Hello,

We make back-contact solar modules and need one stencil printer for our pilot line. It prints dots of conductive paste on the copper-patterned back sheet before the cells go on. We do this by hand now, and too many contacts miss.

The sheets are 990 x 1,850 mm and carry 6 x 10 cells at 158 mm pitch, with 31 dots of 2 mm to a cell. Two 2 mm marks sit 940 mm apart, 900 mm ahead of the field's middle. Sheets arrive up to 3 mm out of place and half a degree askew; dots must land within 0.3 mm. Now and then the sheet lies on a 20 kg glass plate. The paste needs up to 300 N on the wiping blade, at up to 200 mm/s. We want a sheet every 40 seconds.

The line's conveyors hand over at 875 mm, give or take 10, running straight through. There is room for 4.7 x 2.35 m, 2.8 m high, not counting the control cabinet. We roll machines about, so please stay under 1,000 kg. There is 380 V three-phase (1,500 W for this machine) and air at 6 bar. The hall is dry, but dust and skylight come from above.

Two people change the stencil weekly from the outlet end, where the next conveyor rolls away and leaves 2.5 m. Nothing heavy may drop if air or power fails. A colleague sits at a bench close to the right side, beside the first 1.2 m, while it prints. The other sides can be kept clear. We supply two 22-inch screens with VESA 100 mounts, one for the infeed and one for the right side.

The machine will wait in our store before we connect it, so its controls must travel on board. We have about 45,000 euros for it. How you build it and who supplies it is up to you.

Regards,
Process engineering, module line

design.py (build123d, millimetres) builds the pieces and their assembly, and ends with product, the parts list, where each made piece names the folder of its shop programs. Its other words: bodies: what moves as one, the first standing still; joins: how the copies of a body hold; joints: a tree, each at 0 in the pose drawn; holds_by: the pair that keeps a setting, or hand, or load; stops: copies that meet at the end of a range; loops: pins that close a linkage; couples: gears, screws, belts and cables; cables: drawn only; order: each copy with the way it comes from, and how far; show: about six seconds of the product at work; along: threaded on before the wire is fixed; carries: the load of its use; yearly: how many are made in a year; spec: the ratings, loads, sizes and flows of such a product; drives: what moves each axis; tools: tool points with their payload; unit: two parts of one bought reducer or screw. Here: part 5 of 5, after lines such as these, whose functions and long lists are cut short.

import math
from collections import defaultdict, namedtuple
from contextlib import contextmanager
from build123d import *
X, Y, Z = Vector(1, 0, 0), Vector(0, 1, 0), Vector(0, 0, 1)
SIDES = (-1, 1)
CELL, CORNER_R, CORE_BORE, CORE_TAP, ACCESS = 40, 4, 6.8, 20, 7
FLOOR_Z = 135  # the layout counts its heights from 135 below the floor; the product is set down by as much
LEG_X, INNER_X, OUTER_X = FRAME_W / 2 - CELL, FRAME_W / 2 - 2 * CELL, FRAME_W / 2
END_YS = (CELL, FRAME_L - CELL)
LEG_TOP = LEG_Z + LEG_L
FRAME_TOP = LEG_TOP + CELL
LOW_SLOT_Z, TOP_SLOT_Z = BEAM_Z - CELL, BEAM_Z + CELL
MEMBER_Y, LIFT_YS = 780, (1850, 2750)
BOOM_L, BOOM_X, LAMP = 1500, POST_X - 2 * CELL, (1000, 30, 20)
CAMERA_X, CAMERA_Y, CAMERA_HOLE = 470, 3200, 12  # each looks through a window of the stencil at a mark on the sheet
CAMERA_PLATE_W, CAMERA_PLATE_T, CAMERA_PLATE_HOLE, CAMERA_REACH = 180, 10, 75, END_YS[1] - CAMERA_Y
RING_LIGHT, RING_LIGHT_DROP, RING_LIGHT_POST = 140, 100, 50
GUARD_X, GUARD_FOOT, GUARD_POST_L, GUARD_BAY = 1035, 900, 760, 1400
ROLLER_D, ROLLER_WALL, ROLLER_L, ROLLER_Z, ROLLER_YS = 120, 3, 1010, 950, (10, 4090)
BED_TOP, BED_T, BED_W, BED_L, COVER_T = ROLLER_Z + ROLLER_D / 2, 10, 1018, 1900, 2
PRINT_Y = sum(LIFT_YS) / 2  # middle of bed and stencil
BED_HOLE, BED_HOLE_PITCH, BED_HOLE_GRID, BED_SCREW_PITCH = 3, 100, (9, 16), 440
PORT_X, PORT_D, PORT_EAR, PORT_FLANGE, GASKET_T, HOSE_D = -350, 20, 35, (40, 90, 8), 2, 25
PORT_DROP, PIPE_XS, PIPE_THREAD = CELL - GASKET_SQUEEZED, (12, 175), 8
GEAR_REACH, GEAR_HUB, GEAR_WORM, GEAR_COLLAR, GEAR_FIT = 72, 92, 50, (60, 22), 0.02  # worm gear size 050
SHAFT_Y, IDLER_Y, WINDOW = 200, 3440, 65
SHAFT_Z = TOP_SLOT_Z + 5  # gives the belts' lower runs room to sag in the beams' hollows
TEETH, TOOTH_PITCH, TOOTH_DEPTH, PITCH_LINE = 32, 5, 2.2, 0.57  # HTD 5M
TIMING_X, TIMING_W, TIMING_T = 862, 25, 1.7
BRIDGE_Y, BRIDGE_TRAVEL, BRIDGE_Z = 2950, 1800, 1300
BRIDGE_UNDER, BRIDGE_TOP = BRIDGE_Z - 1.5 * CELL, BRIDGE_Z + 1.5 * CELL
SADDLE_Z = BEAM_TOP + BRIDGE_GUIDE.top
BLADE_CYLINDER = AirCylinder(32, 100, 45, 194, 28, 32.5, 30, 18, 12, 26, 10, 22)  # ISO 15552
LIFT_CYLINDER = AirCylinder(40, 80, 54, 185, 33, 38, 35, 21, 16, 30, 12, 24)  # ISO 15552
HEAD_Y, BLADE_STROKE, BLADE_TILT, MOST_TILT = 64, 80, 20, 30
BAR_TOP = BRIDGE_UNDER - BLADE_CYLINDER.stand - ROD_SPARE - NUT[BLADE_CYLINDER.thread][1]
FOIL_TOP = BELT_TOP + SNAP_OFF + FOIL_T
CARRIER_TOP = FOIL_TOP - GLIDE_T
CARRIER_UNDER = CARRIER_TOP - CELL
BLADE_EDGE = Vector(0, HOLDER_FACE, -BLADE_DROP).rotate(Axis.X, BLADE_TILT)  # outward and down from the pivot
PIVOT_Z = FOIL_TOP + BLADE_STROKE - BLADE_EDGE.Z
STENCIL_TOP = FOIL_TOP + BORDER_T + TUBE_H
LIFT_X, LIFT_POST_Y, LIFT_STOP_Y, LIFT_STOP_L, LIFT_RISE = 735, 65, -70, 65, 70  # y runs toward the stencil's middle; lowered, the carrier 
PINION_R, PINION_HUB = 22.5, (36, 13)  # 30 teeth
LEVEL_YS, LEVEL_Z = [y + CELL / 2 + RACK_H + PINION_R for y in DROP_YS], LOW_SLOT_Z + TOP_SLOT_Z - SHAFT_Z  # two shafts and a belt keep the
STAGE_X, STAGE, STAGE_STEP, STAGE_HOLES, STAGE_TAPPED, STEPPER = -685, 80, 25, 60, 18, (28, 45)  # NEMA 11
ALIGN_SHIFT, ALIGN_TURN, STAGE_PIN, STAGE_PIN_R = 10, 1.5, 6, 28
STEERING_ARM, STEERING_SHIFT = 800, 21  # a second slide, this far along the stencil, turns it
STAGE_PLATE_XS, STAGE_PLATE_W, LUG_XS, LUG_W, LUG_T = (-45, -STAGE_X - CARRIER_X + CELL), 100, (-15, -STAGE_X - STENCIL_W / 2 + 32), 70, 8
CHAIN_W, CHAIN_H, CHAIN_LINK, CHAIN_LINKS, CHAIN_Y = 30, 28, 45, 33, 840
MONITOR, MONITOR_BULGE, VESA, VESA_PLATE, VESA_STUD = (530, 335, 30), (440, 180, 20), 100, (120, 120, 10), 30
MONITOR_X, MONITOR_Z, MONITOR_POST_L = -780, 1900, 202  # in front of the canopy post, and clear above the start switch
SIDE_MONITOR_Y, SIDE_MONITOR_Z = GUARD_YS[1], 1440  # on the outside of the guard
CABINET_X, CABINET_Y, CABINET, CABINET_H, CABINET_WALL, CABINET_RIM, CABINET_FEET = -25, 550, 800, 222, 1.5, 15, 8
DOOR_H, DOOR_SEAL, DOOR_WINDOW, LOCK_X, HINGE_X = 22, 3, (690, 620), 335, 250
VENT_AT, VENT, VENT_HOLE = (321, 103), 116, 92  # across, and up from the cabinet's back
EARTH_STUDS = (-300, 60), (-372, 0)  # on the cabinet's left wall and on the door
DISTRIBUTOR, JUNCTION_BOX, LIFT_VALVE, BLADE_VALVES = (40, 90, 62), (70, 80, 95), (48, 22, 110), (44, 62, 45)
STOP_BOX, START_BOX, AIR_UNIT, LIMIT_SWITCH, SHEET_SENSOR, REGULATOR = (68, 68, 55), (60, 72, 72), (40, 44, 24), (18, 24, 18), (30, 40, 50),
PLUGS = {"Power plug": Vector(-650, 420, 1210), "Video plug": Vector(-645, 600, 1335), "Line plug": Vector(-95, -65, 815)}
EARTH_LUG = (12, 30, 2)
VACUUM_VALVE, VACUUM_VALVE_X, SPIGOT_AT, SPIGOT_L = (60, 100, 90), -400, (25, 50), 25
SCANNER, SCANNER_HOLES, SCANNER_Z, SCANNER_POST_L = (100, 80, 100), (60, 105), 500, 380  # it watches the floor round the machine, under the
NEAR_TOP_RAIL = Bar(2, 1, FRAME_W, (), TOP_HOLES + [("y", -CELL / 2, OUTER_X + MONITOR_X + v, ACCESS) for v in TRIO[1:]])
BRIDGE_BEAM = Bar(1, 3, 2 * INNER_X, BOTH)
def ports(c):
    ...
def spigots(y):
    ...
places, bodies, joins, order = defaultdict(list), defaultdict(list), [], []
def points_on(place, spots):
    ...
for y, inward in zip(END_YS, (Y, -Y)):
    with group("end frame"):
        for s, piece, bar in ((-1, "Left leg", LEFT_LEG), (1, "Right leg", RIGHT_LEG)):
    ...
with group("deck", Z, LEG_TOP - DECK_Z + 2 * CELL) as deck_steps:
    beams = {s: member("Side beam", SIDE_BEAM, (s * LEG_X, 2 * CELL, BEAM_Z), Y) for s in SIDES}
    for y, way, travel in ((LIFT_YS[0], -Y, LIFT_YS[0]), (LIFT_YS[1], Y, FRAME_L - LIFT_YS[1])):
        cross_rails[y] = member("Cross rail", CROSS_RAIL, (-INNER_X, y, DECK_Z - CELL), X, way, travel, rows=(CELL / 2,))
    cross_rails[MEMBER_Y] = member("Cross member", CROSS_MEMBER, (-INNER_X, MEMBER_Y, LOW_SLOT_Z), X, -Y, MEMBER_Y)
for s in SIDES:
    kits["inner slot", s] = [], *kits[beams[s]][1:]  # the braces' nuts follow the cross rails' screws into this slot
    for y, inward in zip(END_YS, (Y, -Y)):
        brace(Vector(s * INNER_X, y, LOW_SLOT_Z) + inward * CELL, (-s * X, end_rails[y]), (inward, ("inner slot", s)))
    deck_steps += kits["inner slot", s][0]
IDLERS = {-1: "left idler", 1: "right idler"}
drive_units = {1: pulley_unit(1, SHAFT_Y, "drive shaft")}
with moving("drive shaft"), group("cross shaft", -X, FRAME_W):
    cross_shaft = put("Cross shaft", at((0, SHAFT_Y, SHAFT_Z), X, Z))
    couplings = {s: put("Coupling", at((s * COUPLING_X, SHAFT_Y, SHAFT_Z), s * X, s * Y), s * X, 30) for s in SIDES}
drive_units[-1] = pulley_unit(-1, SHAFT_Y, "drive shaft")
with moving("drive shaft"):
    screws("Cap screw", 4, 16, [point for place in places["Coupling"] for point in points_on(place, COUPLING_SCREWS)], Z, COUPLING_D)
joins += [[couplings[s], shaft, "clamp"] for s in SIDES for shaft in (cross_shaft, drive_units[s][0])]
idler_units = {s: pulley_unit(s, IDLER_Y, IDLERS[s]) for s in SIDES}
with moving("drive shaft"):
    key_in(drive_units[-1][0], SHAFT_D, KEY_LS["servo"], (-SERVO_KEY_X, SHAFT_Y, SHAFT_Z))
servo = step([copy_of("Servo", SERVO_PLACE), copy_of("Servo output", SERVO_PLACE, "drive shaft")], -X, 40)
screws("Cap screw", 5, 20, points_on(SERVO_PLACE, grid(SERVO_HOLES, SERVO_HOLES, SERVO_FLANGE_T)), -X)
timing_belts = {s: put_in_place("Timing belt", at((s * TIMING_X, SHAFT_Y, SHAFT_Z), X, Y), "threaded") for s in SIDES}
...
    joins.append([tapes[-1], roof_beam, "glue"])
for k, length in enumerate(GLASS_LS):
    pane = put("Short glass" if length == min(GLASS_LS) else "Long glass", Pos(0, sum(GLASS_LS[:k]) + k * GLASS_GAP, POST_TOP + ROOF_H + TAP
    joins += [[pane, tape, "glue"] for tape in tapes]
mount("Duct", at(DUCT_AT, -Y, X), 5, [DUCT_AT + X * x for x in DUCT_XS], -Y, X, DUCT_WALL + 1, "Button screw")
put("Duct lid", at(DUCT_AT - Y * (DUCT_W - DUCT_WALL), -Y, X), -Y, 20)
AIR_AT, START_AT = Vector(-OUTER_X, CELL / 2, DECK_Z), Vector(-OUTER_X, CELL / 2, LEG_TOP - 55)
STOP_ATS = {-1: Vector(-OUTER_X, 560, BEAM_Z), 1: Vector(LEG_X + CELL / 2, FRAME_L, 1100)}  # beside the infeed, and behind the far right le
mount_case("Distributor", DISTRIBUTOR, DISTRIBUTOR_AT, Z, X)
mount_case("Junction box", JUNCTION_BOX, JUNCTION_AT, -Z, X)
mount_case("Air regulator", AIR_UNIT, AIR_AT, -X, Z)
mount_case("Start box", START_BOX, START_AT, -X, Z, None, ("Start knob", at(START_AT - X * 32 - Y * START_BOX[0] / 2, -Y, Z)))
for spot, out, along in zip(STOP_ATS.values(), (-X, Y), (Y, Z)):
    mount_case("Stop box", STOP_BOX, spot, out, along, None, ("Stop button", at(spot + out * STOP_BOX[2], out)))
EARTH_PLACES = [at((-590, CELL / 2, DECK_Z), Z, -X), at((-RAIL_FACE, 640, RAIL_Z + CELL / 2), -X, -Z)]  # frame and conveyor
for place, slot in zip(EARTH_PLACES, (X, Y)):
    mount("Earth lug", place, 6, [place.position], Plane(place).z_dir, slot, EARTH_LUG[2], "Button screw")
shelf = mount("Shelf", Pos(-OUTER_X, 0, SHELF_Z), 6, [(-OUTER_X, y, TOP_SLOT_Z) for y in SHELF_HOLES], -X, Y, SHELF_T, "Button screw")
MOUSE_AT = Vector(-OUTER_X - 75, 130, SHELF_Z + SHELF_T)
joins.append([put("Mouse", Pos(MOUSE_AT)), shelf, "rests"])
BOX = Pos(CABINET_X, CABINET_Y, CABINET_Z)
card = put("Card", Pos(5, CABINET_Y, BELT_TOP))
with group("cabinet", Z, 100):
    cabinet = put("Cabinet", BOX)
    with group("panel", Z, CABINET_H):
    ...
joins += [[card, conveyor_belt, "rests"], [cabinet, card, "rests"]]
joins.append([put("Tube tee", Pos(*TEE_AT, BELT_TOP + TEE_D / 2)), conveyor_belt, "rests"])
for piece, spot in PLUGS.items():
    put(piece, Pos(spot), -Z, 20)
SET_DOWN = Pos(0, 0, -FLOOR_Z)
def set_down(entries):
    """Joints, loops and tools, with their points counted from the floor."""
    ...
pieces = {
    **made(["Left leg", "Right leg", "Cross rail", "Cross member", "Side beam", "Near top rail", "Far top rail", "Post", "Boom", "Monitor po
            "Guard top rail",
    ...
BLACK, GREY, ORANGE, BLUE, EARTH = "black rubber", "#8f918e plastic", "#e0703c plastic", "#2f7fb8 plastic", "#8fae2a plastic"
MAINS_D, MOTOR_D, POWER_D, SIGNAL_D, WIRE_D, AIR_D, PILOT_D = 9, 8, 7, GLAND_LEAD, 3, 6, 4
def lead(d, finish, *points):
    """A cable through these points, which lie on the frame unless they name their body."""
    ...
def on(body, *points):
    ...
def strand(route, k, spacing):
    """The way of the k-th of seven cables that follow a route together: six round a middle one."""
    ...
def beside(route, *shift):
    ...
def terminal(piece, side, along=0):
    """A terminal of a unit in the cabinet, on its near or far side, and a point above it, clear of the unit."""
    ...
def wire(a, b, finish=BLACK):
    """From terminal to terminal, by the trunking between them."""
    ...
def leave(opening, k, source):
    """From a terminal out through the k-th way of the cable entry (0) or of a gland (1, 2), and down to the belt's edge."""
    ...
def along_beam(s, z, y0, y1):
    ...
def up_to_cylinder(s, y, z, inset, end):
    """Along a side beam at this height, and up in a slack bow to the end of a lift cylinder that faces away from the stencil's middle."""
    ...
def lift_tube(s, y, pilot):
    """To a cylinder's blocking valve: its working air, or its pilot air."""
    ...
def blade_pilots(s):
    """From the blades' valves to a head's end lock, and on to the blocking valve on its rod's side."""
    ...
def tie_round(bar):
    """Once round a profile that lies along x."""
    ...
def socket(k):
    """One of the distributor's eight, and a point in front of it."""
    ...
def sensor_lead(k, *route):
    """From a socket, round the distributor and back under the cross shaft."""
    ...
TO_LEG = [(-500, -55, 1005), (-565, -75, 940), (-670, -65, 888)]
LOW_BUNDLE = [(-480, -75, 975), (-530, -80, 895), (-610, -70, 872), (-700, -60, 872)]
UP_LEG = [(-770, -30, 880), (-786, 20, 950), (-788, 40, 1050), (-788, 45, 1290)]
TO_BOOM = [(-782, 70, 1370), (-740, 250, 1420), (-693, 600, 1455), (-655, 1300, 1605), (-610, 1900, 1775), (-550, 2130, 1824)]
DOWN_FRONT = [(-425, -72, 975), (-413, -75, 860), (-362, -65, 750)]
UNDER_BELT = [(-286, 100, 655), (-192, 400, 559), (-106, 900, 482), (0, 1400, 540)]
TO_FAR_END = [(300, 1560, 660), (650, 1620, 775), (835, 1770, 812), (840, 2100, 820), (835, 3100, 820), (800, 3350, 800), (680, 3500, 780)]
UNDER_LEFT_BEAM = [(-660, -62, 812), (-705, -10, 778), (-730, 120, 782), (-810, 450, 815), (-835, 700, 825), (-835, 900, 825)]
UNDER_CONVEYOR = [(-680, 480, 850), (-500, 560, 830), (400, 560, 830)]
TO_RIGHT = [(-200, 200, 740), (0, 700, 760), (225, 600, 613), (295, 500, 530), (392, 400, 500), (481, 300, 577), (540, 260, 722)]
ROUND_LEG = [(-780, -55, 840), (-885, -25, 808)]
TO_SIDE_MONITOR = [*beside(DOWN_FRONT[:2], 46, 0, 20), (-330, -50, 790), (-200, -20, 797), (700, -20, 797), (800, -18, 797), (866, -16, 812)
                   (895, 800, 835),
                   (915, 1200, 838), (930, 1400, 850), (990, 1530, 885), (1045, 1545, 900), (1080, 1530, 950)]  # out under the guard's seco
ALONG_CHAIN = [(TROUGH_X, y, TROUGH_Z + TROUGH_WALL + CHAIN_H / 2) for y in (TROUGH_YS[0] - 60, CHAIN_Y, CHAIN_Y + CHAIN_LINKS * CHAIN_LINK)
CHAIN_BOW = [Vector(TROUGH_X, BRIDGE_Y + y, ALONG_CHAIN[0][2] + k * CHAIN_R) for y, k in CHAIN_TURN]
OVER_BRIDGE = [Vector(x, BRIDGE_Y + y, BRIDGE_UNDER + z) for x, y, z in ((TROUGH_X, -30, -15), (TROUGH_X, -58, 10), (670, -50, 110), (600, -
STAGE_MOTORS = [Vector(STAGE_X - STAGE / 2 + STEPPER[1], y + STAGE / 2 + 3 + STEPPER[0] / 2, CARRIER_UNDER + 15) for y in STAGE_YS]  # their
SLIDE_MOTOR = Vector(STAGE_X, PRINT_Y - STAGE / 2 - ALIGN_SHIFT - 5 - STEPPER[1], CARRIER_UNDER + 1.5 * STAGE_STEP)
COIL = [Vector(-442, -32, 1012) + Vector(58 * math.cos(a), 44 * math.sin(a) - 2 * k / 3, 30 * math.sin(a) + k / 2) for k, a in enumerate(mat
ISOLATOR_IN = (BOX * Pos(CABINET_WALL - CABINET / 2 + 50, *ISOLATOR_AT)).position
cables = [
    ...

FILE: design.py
    lead(MOTOR_D, ORANGE, *leave(0, 9, terminal("Inverter", -1, -12)), *beside(DOWN_FRONT, -12, -4, 12), *beside(UNDER_BELT, 15, 0, 20), *TO_FAR_END, (668, 3640, 782), (675, 3900, 790),
         (675, ROLLER_YS[1] - GEAR_WORM - 40, 810)),
    lead(SIGNAL_D, GREY, *leave(1, 0, terminal("Controller", -1, -30)), *beside(DOWN_FRONT, 14, 0, 0), (-313, 0, 637), (-178, 200, 513), (-5, 600, 437), (103, 1100, 463),
         *beside(TO_FAR_END, -10, 0, -6), (655, 3640, 772), (602, 3900, 680), (602, ROLLER_YS[1] - GEAR_WORM - 50, 678)),
    lead(MOTOR_D, BLACK, *leave(0, 10, terminal("Blower starter", -1)), *DOWN_FRONT, *UNDER_BELT, *beside(TO_FAR_END[:-1], 4, 0, -14), (560, 3470, 760), (200, 3560, 700),
         *points_on(BLOWER_PLACE, [(x, -30, 130) for x in (130, 70)])),
    lead(HOSE_D + 3, GREY, *points_on(PORT_PLACE, [(PIPE_XS[1], 0, PORT_DROP), (PIPE_XS[1] + 14, 0, PORT_DROP + 2)]), (-600, 2900, 915), (-605, 2925, 820), (-530, 3080, 745),
         *points_on(VACUUM_VALVE_PLACE, [spigots(VACUUM_VALVE[0] / 2 + y)[0] for y in (200, SPIGOT_L)])),
    lead(HOSE_D + 3, GREY, *points_on(VACUUM_VALVE_PLACE, [spigots(VACUUM_VALVE[0] / 2 + y)[1] for y in (SPIGOT_L, 170)]), (-262, 3235, 745),
         *points_on(BLOWER_PLACE, [(-50, y, 60) for y in (220, 185)])),
    lead(SIGNAL_D, GREY, *leave(0, 13, terminal("Terminals", -1, -80)), *strand(LOW_BUNDLE[:2], 2, 12), *UNDER_LEFT_BEAM, (-835, 3000, 825), (-810, 3250, 810),
         (-560, 3480, 700), *points_on(VACUUM_VALVE_PLACE, [(-x, 0, VACUUM_VALVE[2] + 25) for x in (70, 20)])),
    # Alignment
    lead(POWER_D, GREY, *leave(0, 14, terminal("Stepper drive", -1)), *strand(LOW_BUNDLE[:2], 0, 14), *beside(UNDER_LEFT_BEAM, 10, 0, 0), (-825, 2150, 825),
         (-790, 2290, 815), (-720, 2420, 860), (-670, 2480, 935), *on("carrier", *beside([(32, 60, 0), (25, 10, 0), (0, 0, 0)], *STAGE_MOTORS[0]))),
    lead(4, GREY, *on("carrier", *beside([(0, 0, 6), (35, 0, 6), (52, -45, 0), (52, -150, 0)], *STAGE_MOTORS[0])), *on("cross slide", *beside([(22, -35, -8), (0, -22, 0), (0, 0, 0)], *SLIDE_MOTOR))),
    lead(4, GREY, *on("carrier", *beside([(0, 0, -6), (30, 8, -6), (52, 70, 0)], *STAGE_MOTORS[0]), *beside([(52, -200, 0), (50, -50, 0), (28, -4, 0), (0, 0, 0)], *STAGE_MOTORS[1]))),
    *[lead(SIGNAL_D, EARTH, *leave(0, k, terminal("Terminals", -1, along)), *route, *points_on(lug, [(0, y, 3) for y in (45, EARTH_LUG[1] - EARTH_LUG[0] / 2)]))
      for lug, (k, along, route) in zip(EARTH_PLACES, ((2, -232, strand(TO_LEG[:2], 5, 9)), (7, -224, [(-520, 10, 1035), (-565, 120, 1000), (-555, 500, 990)])))],
    # Stops, reset and valves
    lead(SIGNAL_D, GREY, *leave(1, 1, terminal("Safety relay", -1, -6)), *strand(LOW_BUNDLE, 1, 6), *beside(ROUND_LEG, 0, -8, 18), (-915, 200, 800), (-910, 520, 830),
         STOP_ATS[-1] + Vector(-30, 0, -STOP_BOX[0] / 2)),
    lead(SIGNAL_D, GREY, *leave(1, 2, terminal("Safety relay", -1, 6)), *beside(DOWN_FRONT, 22, 0, 0), *TO_RIGHT, (700, 500, 815), (860, 900, 830), (895, 1200, 832),
         (895, 3200, 832), (895, 3480, 835), (898, 3610, 860), (880, 3635, 980), STOP_ATS[1] + Vector(15, 35, -STOP_BOX[1] / 2)),
    lead(SIGNAL_D, GREY, *leave(0, 12, terminal("Safety relay", -1, -16)), *beside(DOWN_FRONT, 7, -9, 0), *beside(UNDER_BELT, 25, 0, 35), (400, 1520, 680), (660, 1500, 680),
         *points_on(SCANNER_PLACE, [(SCANNER[1] / 2 + x, 0, 70) for x in (45, 0)])),
    lead(SIGNAL_D, GREY, *leave(1, 3, terminal("Terminals", -1, -200)), *strand(LOW_BUNDLE, 3, 6), *beside(UP_LEG, -6, 28, 0), (-805, 90, 1400), (-870, 90, 1500),
         (-910, 50, 1580), START_AT + Vector(-35, 0, -START_BOX[1] / 2)),
    lead(SIGNAL_D, GREY, *leave(1, 4, terminal("Terminals", -1, -176)), *strand(LOW_BUNDLE, 4, 6), *beside(ROUND_LEG, 0, 8, 20), (-900, 10, 830),
         AIR_AT + Vector(-15, 0, -AIR_UNIT[1] / 2)),
    lead(SIGNAL_D, GREY, *leave(1, 5, terminal("Terminals", -1, -152)), *beside(DOWN_FRONT, 30, 0, 5), (-237, 200, 597), (-155, 500, 480), (-9, 900, 411), (89, 1200, 445),
         (350, 1100, 700), (570, 860, 850), (590, 830, 1020), (605, 795, 1045), LIFT_VALVE_AT + Vector(-12, 0, 134)),
    # Sensors
    lead(SIGNAL_D, GREY, *leave(1, 6, terminal("Terminals", -1, -128)), *strand(TO_LEG[:2], 6, 6), (-610, -30, 930), *socket(7)[::-1]),
    *[sensor_lead(k, *along_beam(-1, 922 + 5 * k, 500, y - 120), (-INNER_X + 12, y - LIMIT_SWITCH[1] / 2, TOP_SLOT_Z)) for k, y in enumerate(LIMIT_YS)],
    sensor_lead(2, *UNDER_CONVEYOR, (545, 570, 880), (545, 575, 950), SENSOR_AT + Vector(35, -SHEET_SENSOR[1] / 2, 0)),
    *[sensor_lead(4 + s + k, *(beside([*UNDER_CONVEYOR, (690, 600, 850), (760, 690, 930)], 0, 6 + 6 * k, 0) if s > 0 else [(-770, 500, 932 + 5 * k)]),
                  *up_to_cylinder(s, y, 932 + 5 * k, 12, Vector(s * (LIFT_X + 12), y, CARRIER_UNDER + 115) - INWARD[y] * (LIFT_CYLINDER.side / 2 - 1.5)))
      for s in SIDES for k, y in enumerate(LIFT_YS)],
    # Bridge: its lead and its air run in the energy chain, whose moving links are drawn as the thick black bow
    lead(CHAIN_H, "black plastic", ALONG_CHAIN[2], *on("bridge", *CHAIN_BOW)),
    lead(SIGNAL_D, GREY, *leave(2, 0, terminal("Terminals", -1, -104)), *beside(DOWN_FRONT, 38, 0, 10), (-150, 150, 770), (300, 350, 800), (600, 450, 850), (660, 560, 1060),
         *beside(ALONG_CHAIN, -6, 0, 0),
         *on("bridge", *beside(CHAIN_BOW + OVER_BRIDGE, -6, 0, 0), BLADE_VALVES_AT + Vector(20, 25, 65), BLADE_VALVES_AT + Vector(10, 25, BLADE_VALVES[1] / 2))),
    lead(AIR_D, BLUE, LIFT_VALVE_AT + Vector(LIFT_VALVE[0] / 2, 0, 20), LIFT_VALVE_AT + Vector(45, 25, 25), (740, 820, 960), (745, 700, 1010), (712, 620, 1080),
         *beside(ALONG_CHAIN, 6, 0, 0),
         *on("bridge", *beside(CHAIN_BOW + OVER_BRIDGE, 6, -6, 0), BLADE_VALVES_AT + Vector(14, 30, 72), BLADE_VALVES_AT + Vector(0, 37, BLADE_VALVES[1] / 2))),
    lead(AIR_D, BLUE, *on("bridge", *beside([(-BLADE_VALVES[0] / 2, 25, 10), (-48, 25, 30), (-42, 5, 78), (45, -35, 82), (70, -62, 45)], *BLADE_VALVES_AT),
                          REGULATOR_PLACE.position + Vector(REGULATOR[0] / 2, -25, 0))),
    lead(AIR_D, BLUE, *on("bridge", *beside([(-22, -25, 0), (-60, -25, 10), (-70, 0, 55), (-60, 45, 50), (-38, 65, 35), (-35, 65, 11)], *REGULATOR_PLACE.position))),
    *[lead(AIR_D, BLUE, *on("bridge", BLADE_VALVES_AT + Vector(BLADE_VALVES[0] / 2, 15 + 9 * k, 10 * s), (-55 + 8 * s, BRIDGE_Y + 35 + 9 * k, BRIDGE_Z + 25 + 10 * s),
                            (-50 + 8 * s, BRIDGE_Y + 33 + 9 * k, BRIDGE_TOP + 5), (-30, BRIDGE_Y + 12 * s, BRIDGE_TOP + 25 + 8 * k),
                            (50, BRIDGE_Y + 20 * s, BRIDGE_TOP + 25 + 8 * k), port + Vector(48, 0, 25 - 45 * k), port + X * 35, port + X * 20))
      for s in SIDES for k, port in enumerate(points_on(barrels[s], ports(BLADE_CYLINDER)))],
    # Air
    lead(12, BLUE, (-216, 300, 394), (-275, 300, 601), (-316, 300, 703), (-420, 230, 770), (-700, 160, 770), (-880, 130, 800), (-900, 85, 870),
         AIR_AT + Vector(-14, AIR_UNIT[0] / 2, 0)),
    lead(MOTOR_D, BLUE, AIR_AT + Vector(-12, -AIR_UNIT[0] / 2, 0), (-880, -16, 880), (-826, -20, 883), (-780, -50, 830), (-730, -30, 775), (-640, 200, 790), (-450, 600, 815),
         (400, 840, 815), (560, 870, 850), (575, 820, 900), LIFT_VALVE_AT + Vector(-LIFT_VALVE[0] / 2, 0, 20)),
    *[lift_tube(s, y, pilot) for pilot in (False, True) for s in SIDES for y in LIFT_YS],
    *[tube for s in SIDES for tube in blade_pilots(s)],
    # Cameras and lamps, in a spiral wrap from the leg to the left boom
    lead(22, "#6a6b68 plastic", *UP_LEG[1:], *TO_BOOM),
    *[lead(SIGNAL_D, GREY, *leave(2, 2 + s, terminal("Computer", -1, 20 * s)), *strand(LOW_BUNDLE + UP_LEG + TO_BOOM, 2 + s, 5.5), (-520, 2400, 1812), (-500, 2950, 1812),
           *beside([(-420, -100, 1790), *[(-300, -60, 1745), (190, -60, 1745), (250, -60, 1710)] * (s > 0), (s * 335, -60, 1530), (s * 398, -60, 1600), (s * 445, -50, 1685),
                    (s * CAMERA_X, -22, 1692)], 0, CAMERA_Y, 0)) for s in SIDES],
    lead(SIGNAL_D, GREY, *leave(2, 2, terminal("Fuse block", -1, -18)), *strand(LOW_BUNDLE + UP_LEG + TO_BOOM, 5, 5.5), (-475, 2180, 1815), (-445, 2260, 1770),
         *[(x - BOOM_X, 2320, FRAME_TOP - 10) for x in (60, 35)]),
    *[lead(WIRE_D, BLACK, *[(s * (BOOM_X - x), 3050, FRAME_TOP - 10) for x in (35, 60)],
           *beside([(s * 400, -120, 1730), (s * 345, -85, 1640), (s * 350, -60, 1555), (s * 352, -15, 1590)], 0, CAMERA_Y, 0),
           *[(s * CAMERA_X - s * x, CAMERA_Y, LEG_TOP - CAMERA_PLATE_T - RING_LIGHT_DROP + 5) for x in (100, RING_LIGHT / 2)]) for s in SIDES],
    lead(SIGNAL_D, GREY, *[(s * x, y, FRAME_TOP - 10) for s in SIDES for x, y in ((BOOM_X - 35, 3250), (BOOM_X - 80, 3300), (350, 3480), (200, 3505))[::-s]]),
    # Monitors and mouse
    lead(POWER_D, BLACK, *leave(0, 4, terminal("Terminals", -1, -216)), *strand(TO_LEG, 2, 9), *beside(UP_LEG, 4, -18, 0), (-784, 22, 1500), (-775, -5, 1650), (-735, -18, 1710),
         (-715, -18, MONITOR_Z - 90)),
    lead(SIGNAL_D, BLACK, *leave(2, 4, terminal("Computer", -1, 50)), *strand(TO_LEG, 6, 9), *beside(UP_LEG, 12, -8, 0), (-774, 30, 1500), (-762, 2, 1650), (-712, -18, 1708),
         (-690, -18, MONITOR_Z - 90)),
    *[lead(d, BLACK, *source, *beside(TO_SIDE_MONITOR, 8 * k, -8 * k, 0), (GUARD_X + CELL / 2 + VESA_PLATE[2] + 8, SIDE_MONITOR_Y + 40 - 20 * k, SIDE_MONITOR_Z - 90))
      for k, (d, source) in enumerate(((POWER_D, leave(0, 11, terminal("Terminals", -1, -208))), (SIGNAL_D, leave(2, 6, terminal("Computer", -1, 70)))))],
    lead(WIRE_D, BLACK, *leave(2, 5, terminal("Computer", -1, 90)), *strand(TO_LEG, 0, 9), (-785, -60, 828), (-900, -20, 850), (-960, 30, 940), (-950, 55, 990),
         *[MOUSE_AT + Rot(0, 0, 90 * k).x_axis.direction * 62 + Z * (4 + k) for k in range(7)], MOUSE_AT + Vector(-48, 0, 10)),
    # Leads that hang unplugged: for a service screen, and to the next stations of the line
    *[lead(SIGNAL_D, BLACK, *leave(0, 5 + k, source), *strand(TO_LEG + beside(UP_LEG, 14, 0, 0), 2 * k, 6), (-770, 70, 1385), (-725, 250, 1436), *drop, plug + Z * 20, plug)
      for k, (source, drop, plug) in enumerate(((terminal("Terminals", -1, -56), [(-690, 400, 1430), (-660, 420, 1380)], PLUGS["Power plug"]),
                                                (terminal("Computer", -1, 35), [(-690, 560, 1462), (-668, 600, 1420)], PLUGS["Video plug"])))],
    lead(MOTOR_D, ORANGE, *leave(0, 8, terminal("Terminals", -1, -30))[:-2], (-370, 75, 1060), (-250, 95, 1020), (-60, 90, 1019), (-62, -5, 1018), (-72, -55, 978), (-80, -62, 880),
         PLUGS["Line plug"] + Z * 20, PLUGS["Line plug"]),
    lead(SIGNAL_D, GREY, (-330, 128, 1016), (-100, 125, 1016), (60, 100, 1016), (82, 5, 1016), (85, -52, 975), (87, -58, 860), (80, -50, 740), (20, -30, 660), (-90, 0, 640)),
    *[lead(2, finish, (60, 100, 1016), (75 + x / 3, 85 + x / 8, 1022), (75 + x, 70 + x / 6, 1015))
      for x, finish in ((-70, BLACK), (-40, ORANGE), (45, "white plastic"), (85, "white plastic"))],  # loose cores of the bundle
    lead(POWER_D, BLACK, *COIL),  # a spare length, wound round the bundle
    lead(16, "black plastic", *[PLUGS["Video plug"] + Vector(-x, 0, z) for x, z in ((7, 45), (18, 73))]),  # the video lead's ferrite
    # Cable ties round the bridge's beam, the near top rail and the left leg
    *[lead(WIRE_D, BLACK, *on("bridge", *beside(tie_round(BRIDGE_BEAM), x, BRIDGE_Y, BRIDGE_Z))) for x in (-547, -195)],
    lead(WIRE_D, BLACK, *beside(tie_round(NEAR_TOP_RAIL), -716, END_YS[0], FRAME_TOP - CELL / 2)),
    *[lead(WIRE_D, BLACK, *[(x - LEG_X, y + CELL, z) for x, y in ((0, -42), (50, -42), (68, -10), (62, 36), (36, 42), (-36, 42), (-42, 36), (-42, -36), (-36, -42),
            (-2, -42))]) for z in (990, 1354)],
    # Inside the cabinet
    lead(MAINS_D, BLACK, ISOLATOR_IN + X * 20, ISOLATOR_IN + Vector(45, -20, 10), ISOLATOR_IN + Vector(50, -130, 10), *terminal("Main breaker", 1)[::-1]),
    *[wire(a, b) for a, b in ((("Main breaker", -1), ("Drive breaker", -1)), (("Main breaker", -1, 18), ("Control breaker", 1, -9)),
                              (("Control breaker", -1, -9), ("Power supply", -1, -20)),
                              (("Control breaker", -1, 9), ("Terminals", 1, -216)), (("Drive breaker", 1), ("Contactor-1", 1)),
                              (("Contactor-1", -1), ("Contactor-2", -1)), (("Contactor-2", 1, -12), ("Blower starter", 1)), (("Contactor-2", 1), ("Servo drive", -1)),
                              (("Contactor-2", 1, 12), ("Inverter", -1, 12)))],
    *[wire(a, b, BLUE) for a, b in ((("Power supply", -1, 20), ("Fuse block", 1, -20)), (("Fuse block", 1, -7), ("Safety relay", -1, 6)),
                                    (("Fuse block", 1, 7), ("Controller", -1, 40)),
                                    (("Fuse block", 1, 20), ("Computer", -1, -80)), (("Fuse block", -1), ("Terminals", 1, 200)),
                                    (("Controller", 1, 40), ("Input output block", 1, -40)), (("Controller", 1, 20), ("Computer", -1, -50)),
                                    (("Controller", 1, -20), ("Servo drive", -1, 24)), (("Controller", 1), ("Inverter", -1, 26)), (("Controller", 1, -40), ("Stepper drive", -1, 20)),
                                    (("Input output block", 1, -20), ("Blower starter", 1, 14)))],
    # The input output block's wires to the terminals of supply regulator, lift valves, distributor, bridge and vacuum valve
    *[wire(("Input output block", -1, 16 * k - 40), ("Terminals", 1, along), BLUE) for k, along in enumerate((-168, -152, -128, -104, -80))],
    # The safety relay's outputs: coils, safe torque off, switched 24 V, dump valve, and the signal to the controller; then its reset loop
    *[wire(("Safety relay", 1, 5 * k - 18), end, BLUE)
      for k, end in enumerate((("Servo drive", -1, -24), ("Inverter", -1, -26), ("Stepper drive", -1, -20), ("Contactor-1", 1, -12), ("Contactor-2", 1, -19), ("Controller", 1, -55),
                               ("Input output block", 1, 40)))],
    *[wire(a, b, BLUE) for a, b in ((("Safety relay", -1, 12), ("Terminals", 1, -176)), (("Safety relay", -1), ("Terminals", 1, -200)),
                                    (("Terminals", 1, -192), ("Contactor-2", -1, 16)), (("Contactor-2", 1, 19), ("Contactor-1", 1, 16)), (("Contactor-1", -1, -16), ("Safety relay", -1, 18)))],
    lead(WIRE_D, BLUE, *terminal("Terminals", -1, 220), *points_on(BOX,
            [(260, -300, 100), (VENT_AT[0], 34 - CABINET / 2 + 20, VENT_AT[1]), (VENT_AT[0], 34 - CABINET / 2, VENT_AT[1])])),
    lead(SIGNAL_D, EARTH, *terminal("Terminals", -1, -240), *points_on(BOX, [(-345, -280, 85), (16 - CABINET / 2, *EARTH_STUDS[0])])),
    lead(SIGNAL_D, EARTH, *terminal("Terminals", 1, -240), *points_on(BOX,
            [(-360, -160, 120), (-368, -60, 150), (*EARTH_STUDS[1], CABINET_H + DOOR_SEAL + DOOR_H - CABINET_WALL - 14)])),
]

PULLEY_TURN, PINION_TURN = 360 / (TEETH * TOOTH_PITCH), math.degrees(1 / PINION_R)  # degrees for a millimetre of the bridge, and of the lift
BRIDGE_RANGE = [PRINT_Y + s * BRIDGE_TRAVEL / 2 - BRIDGE_Y for s in SIDES]
TILT_RANGE = [-BLADE_TILT, MOST_TILT - BLADE_TILT]
STAGE_SLIDES = {"align across": ("carrier", "cross slide", X, ALIGN_SHIFT, stages[0][:2]), "align along": ("cross slide", "top slide", Y, ALIGN_SHIFT, stages[0][1:]),
                "steering": ("carrier", "steering table", X, STEERING_SHIFT, stages[1])}
REAR_START = 3060 - BRIDGE_Y  # the rear blade lands between the paste and the stencil's windows
PIVOT_PIN, STEERING_PIN = [(STAGE_X, y, STENCIL_TOP + LUG_T / 2) for y in STAGE_YS]

product = {
    "name": "Solar panel stencil printer",
    "yearly": 1,
    "pieces": pieces,
    "bodies": dict(bodies),
    "joins": joins,
    "joints": set_down([
        {"name": "belt", "type": "hinge", "on": "frame", "moves": "drive roller", "at": [0, ROLLER_YS[1], ROLLER_Z], "axis": -X},
        {"name": "idle roller", "type": "hinge", "on": "frame", "moves": "idle roller", "at": [0, ROLLER_YS[0], ROLLER_Z], "axis": -X},
        {"name": "bridge", "type": "slide", "on": "frame", "moves": "bridge", "at": [0, BRIDGE_Y, SADDLE_Z], "axis": Y, "range": BRIDGE_RANGE},
        {"name": "drive shaft", "type": "hinge", "on": "frame", "moves": "drive shaft", "at": [0, SHAFT_Y, SHAFT_Z], "axis": -X},
        *[{"name": body, "type": "hinge", "on": "frame", "moves": body, "at": [s * TIMING_X, IDLER_Y, SHAFT_Z], "axis": -X} for s, body in IDLERS.items()],
        *[{"name": body, "type": "slide", "on": "bridge", "moves": body, "at": [0, BRIDGE_Y + s * HEAD_Y, BAR_TOP], "axis": -Z, "range": [0, BLADE_STROKE]}
          for s, body in BLADES.items()],  # it ends on the stencil; the cylinder has 20 more for a worn or flatter blade
        *[{"name": f"{BLADES[s]} tilt", "type": "hinge", "on": BLADES[s], "moves": body, "at": [0, BRIDGE_Y + s * HEAD_Y, PIVOT_Z], "axis": s * X, "range": TILT_RANGE,
           "holds_by": tilt_locks[s]}
          for s, body in HOLDERS.items()],
        {"name": "stencil lift", "type": "slide", "on": "frame", "moves": "carrier", "at": [0, PRINT_Y, CARRIER_TOP], "axis": Z, "range": [0, LIFT_RISE]},
        *[{"name": body, "type": "hinge", "on": "frame", "moves": body, "at": [0, y, LEVEL_Z], "axis": -X} for y, body in zip(LEVEL_YS, LEVEL_SHAFTS)],
        *[{"name": name, "type": "slide", "on": below, "moves": body, "at": STEERING_PIN if name == "steering" else PIVOT_PIN, "axis": way, "range": [-shift, shift]}
          for name, (below, body, way, shift, _) in STAGE_SLIDES.items()],
        {"name": "align turn", "type": "hinge", "on": "top slide", "moves": "stencil", "at": PIVOT_PIN, "axis": Z, "range": [-ALIGN_TURN, ALIGN_TURN]},  # the steering slide turns and holds it; the controller keeps that slide within its own shift of the cross slide
    ]),
    "loops": set_down([{"between": ["stencil", "steering table"], "at": STEERING_PIN, "axis": Z, "type": "slot", "along": Y}]),

    "stops": [*[{"joint": name, "at": s * shift, "between": pair} for name, (*_, shift, pair) in STAGE_SLIDES.items() for s in SIDES],
              *[{"joint": f"{BLADES[s]} tilt", "at": end, "between": tilt_locks[s]} for s in SIDES for end in TILT_RANGE],
              {"joint": "stencil lift", "at": 0, "between": lift_stops[0]}],  # each of the four corners has such a bolt
    "couples": [
        {"follows": "idle roller", "drive": "belt", "between": [roller_tubes[body] for body in ROLLERS], "belt": conveyor_belt},
        {"follows": "drive shaft", "drive": "bridge", "ratio": PULLEY_TURN, "between": [drive_units[-1][1], belt_blocks[-1, -1]], "belt": timing_belts[-1]},  # the servo turns the shaft, which draws the bridge
        *[{"follows": body, "drive": "drive shaft", "between": [idler_units[s][1], drive_units[s][1]], "belt": timing_belts[s]} for s, body in IDLERS.items()],
        {"follows": LEVEL_SHAFTS[0], "drive": "stencil lift", "ratio": PINION_TURN, "between": [pinions[1, LEVEL_YS[0]], racks[1, LEVEL_YS[0]]], "unit": True},
        {"follows": LEVEL_SHAFTS[1], "drive": LEVEL_SHAFTS[0], "between": level_pulleys[::-1], "belt": level_belt},
    ],
    "drives": [
        {"joint": "belt", "by": gearmotor, "rated": 37, "peak": 55, "speed": 280},  # 1.7 N m at 1400 rpm through 30:1, at 72%: 300 mm/s at the belt
        {"joint": "bridge", "by": servo, "rated": 370, "peak": 1100, "speed": 200},  # 1.27 N m through 8:1, on a pitch radius of 25.5
        *[{"joint": body, "by": blade_cylinders[body], "rated": 320, "peak": 415, "speed": 100, "brake": True} for body in BLADES.values()],  # down with 4 bar at most, up with 6 bar; the end lock is the brake
        {"joint": "stencil lift", "by": lift_cylinders[0], "rated": 3016, "peak": 3016, "speed": 50, "brake": True},
        *[{"joint": name, "by": pair, "rated": 150, "peak": 190, "speed": 5} for name, (*_, pair) in STAGE_SLIDES.items()],  # 0.08 and 0.1 N m on a pitch of 1, at 30%; the stencil slides with 60 N
    ],
    "tools": set_down([{"on": f"Blade-{k + 1}", "at": [0, BRIDGE_Y + s * (HEAD_Y + BLADE_EDGE.Y), FOIL_TOP + BLADE_STROKE], "payload_kg": 1} for k, s in enumerate(SIDES)]),  # the roll of paste
    "carries": [{"on": ["Vacuum bed-1"], "newtons": 500}],  # a glass sheet and the blade's force
    "cables": cables,
    "order": order,
    "show": [
        {"move": {"stencil lift": LIFT_RISE}, "seconds": 0.5},
        {"move": {"belt": 1080}, "seconds": 1, "steady": True},
        {"move": {"stencil lift": 0}, "seconds": 0.4},
        {"move": {"align across": 5, "align along": -5, "steering": 2}, "seconds": 0.6},
        {"move": {"bridge": REAR_START}, "seconds": 0.3},
        {"move": {"rear blade": BLADE_STROKE}, "seconds": 0.3},
        {"move": {"bridge": BRIDGE_RANGE[0]}, "seconds": 1.8, "steady": True},
        {"move": {"rear blade": 0}, "seconds": 0.3},
        {"move": {"stencil lift": LIFT_RISE}, "seconds": 0.5},
        {"move": {"belt": 2160}, "seconds": 0.8, "steady": True},
        {"move": {"stencil lift": 0}, "seconds": 0.4},
        {"move": {"align across": -2, "align along": 3, "steering": 0}, "seconds": 0.6},
        {"move": {"front blade": BLADE_STROKE}, "seconds": 0.3},
        {"move": {"bridge": BRIDGE_RANGE[1]}, "seconds": 1.8, "steady": True},
        {"move": {"front blade": 0}, "seconds": 0.3},
    ],
    "spec": {"size": [2160, 4200, 2500], "grams": 795000, "volts": 380, "watts": 1500,
             "flows": [{"of": "air", "bar": 0.02, "in": [0, PRINT_Y + BED_HOLE_PITCH / 2, BED_TOP - 1 - FLOOR_Z], "out": (SET_DOWN * PORT_PLACE * Pos(PIPE_XS[1] - 3, 0, PORT_DROP)).position,
                        "bore": 2.5}],  # the bed's suction
             "loads": [{"on": "Blade holder-1", "newtons": 300, "way": Z}],  # 3 N on each centimetre of blade
             "mates": [["Monitor plate-1", "VESA 100"]]},
}
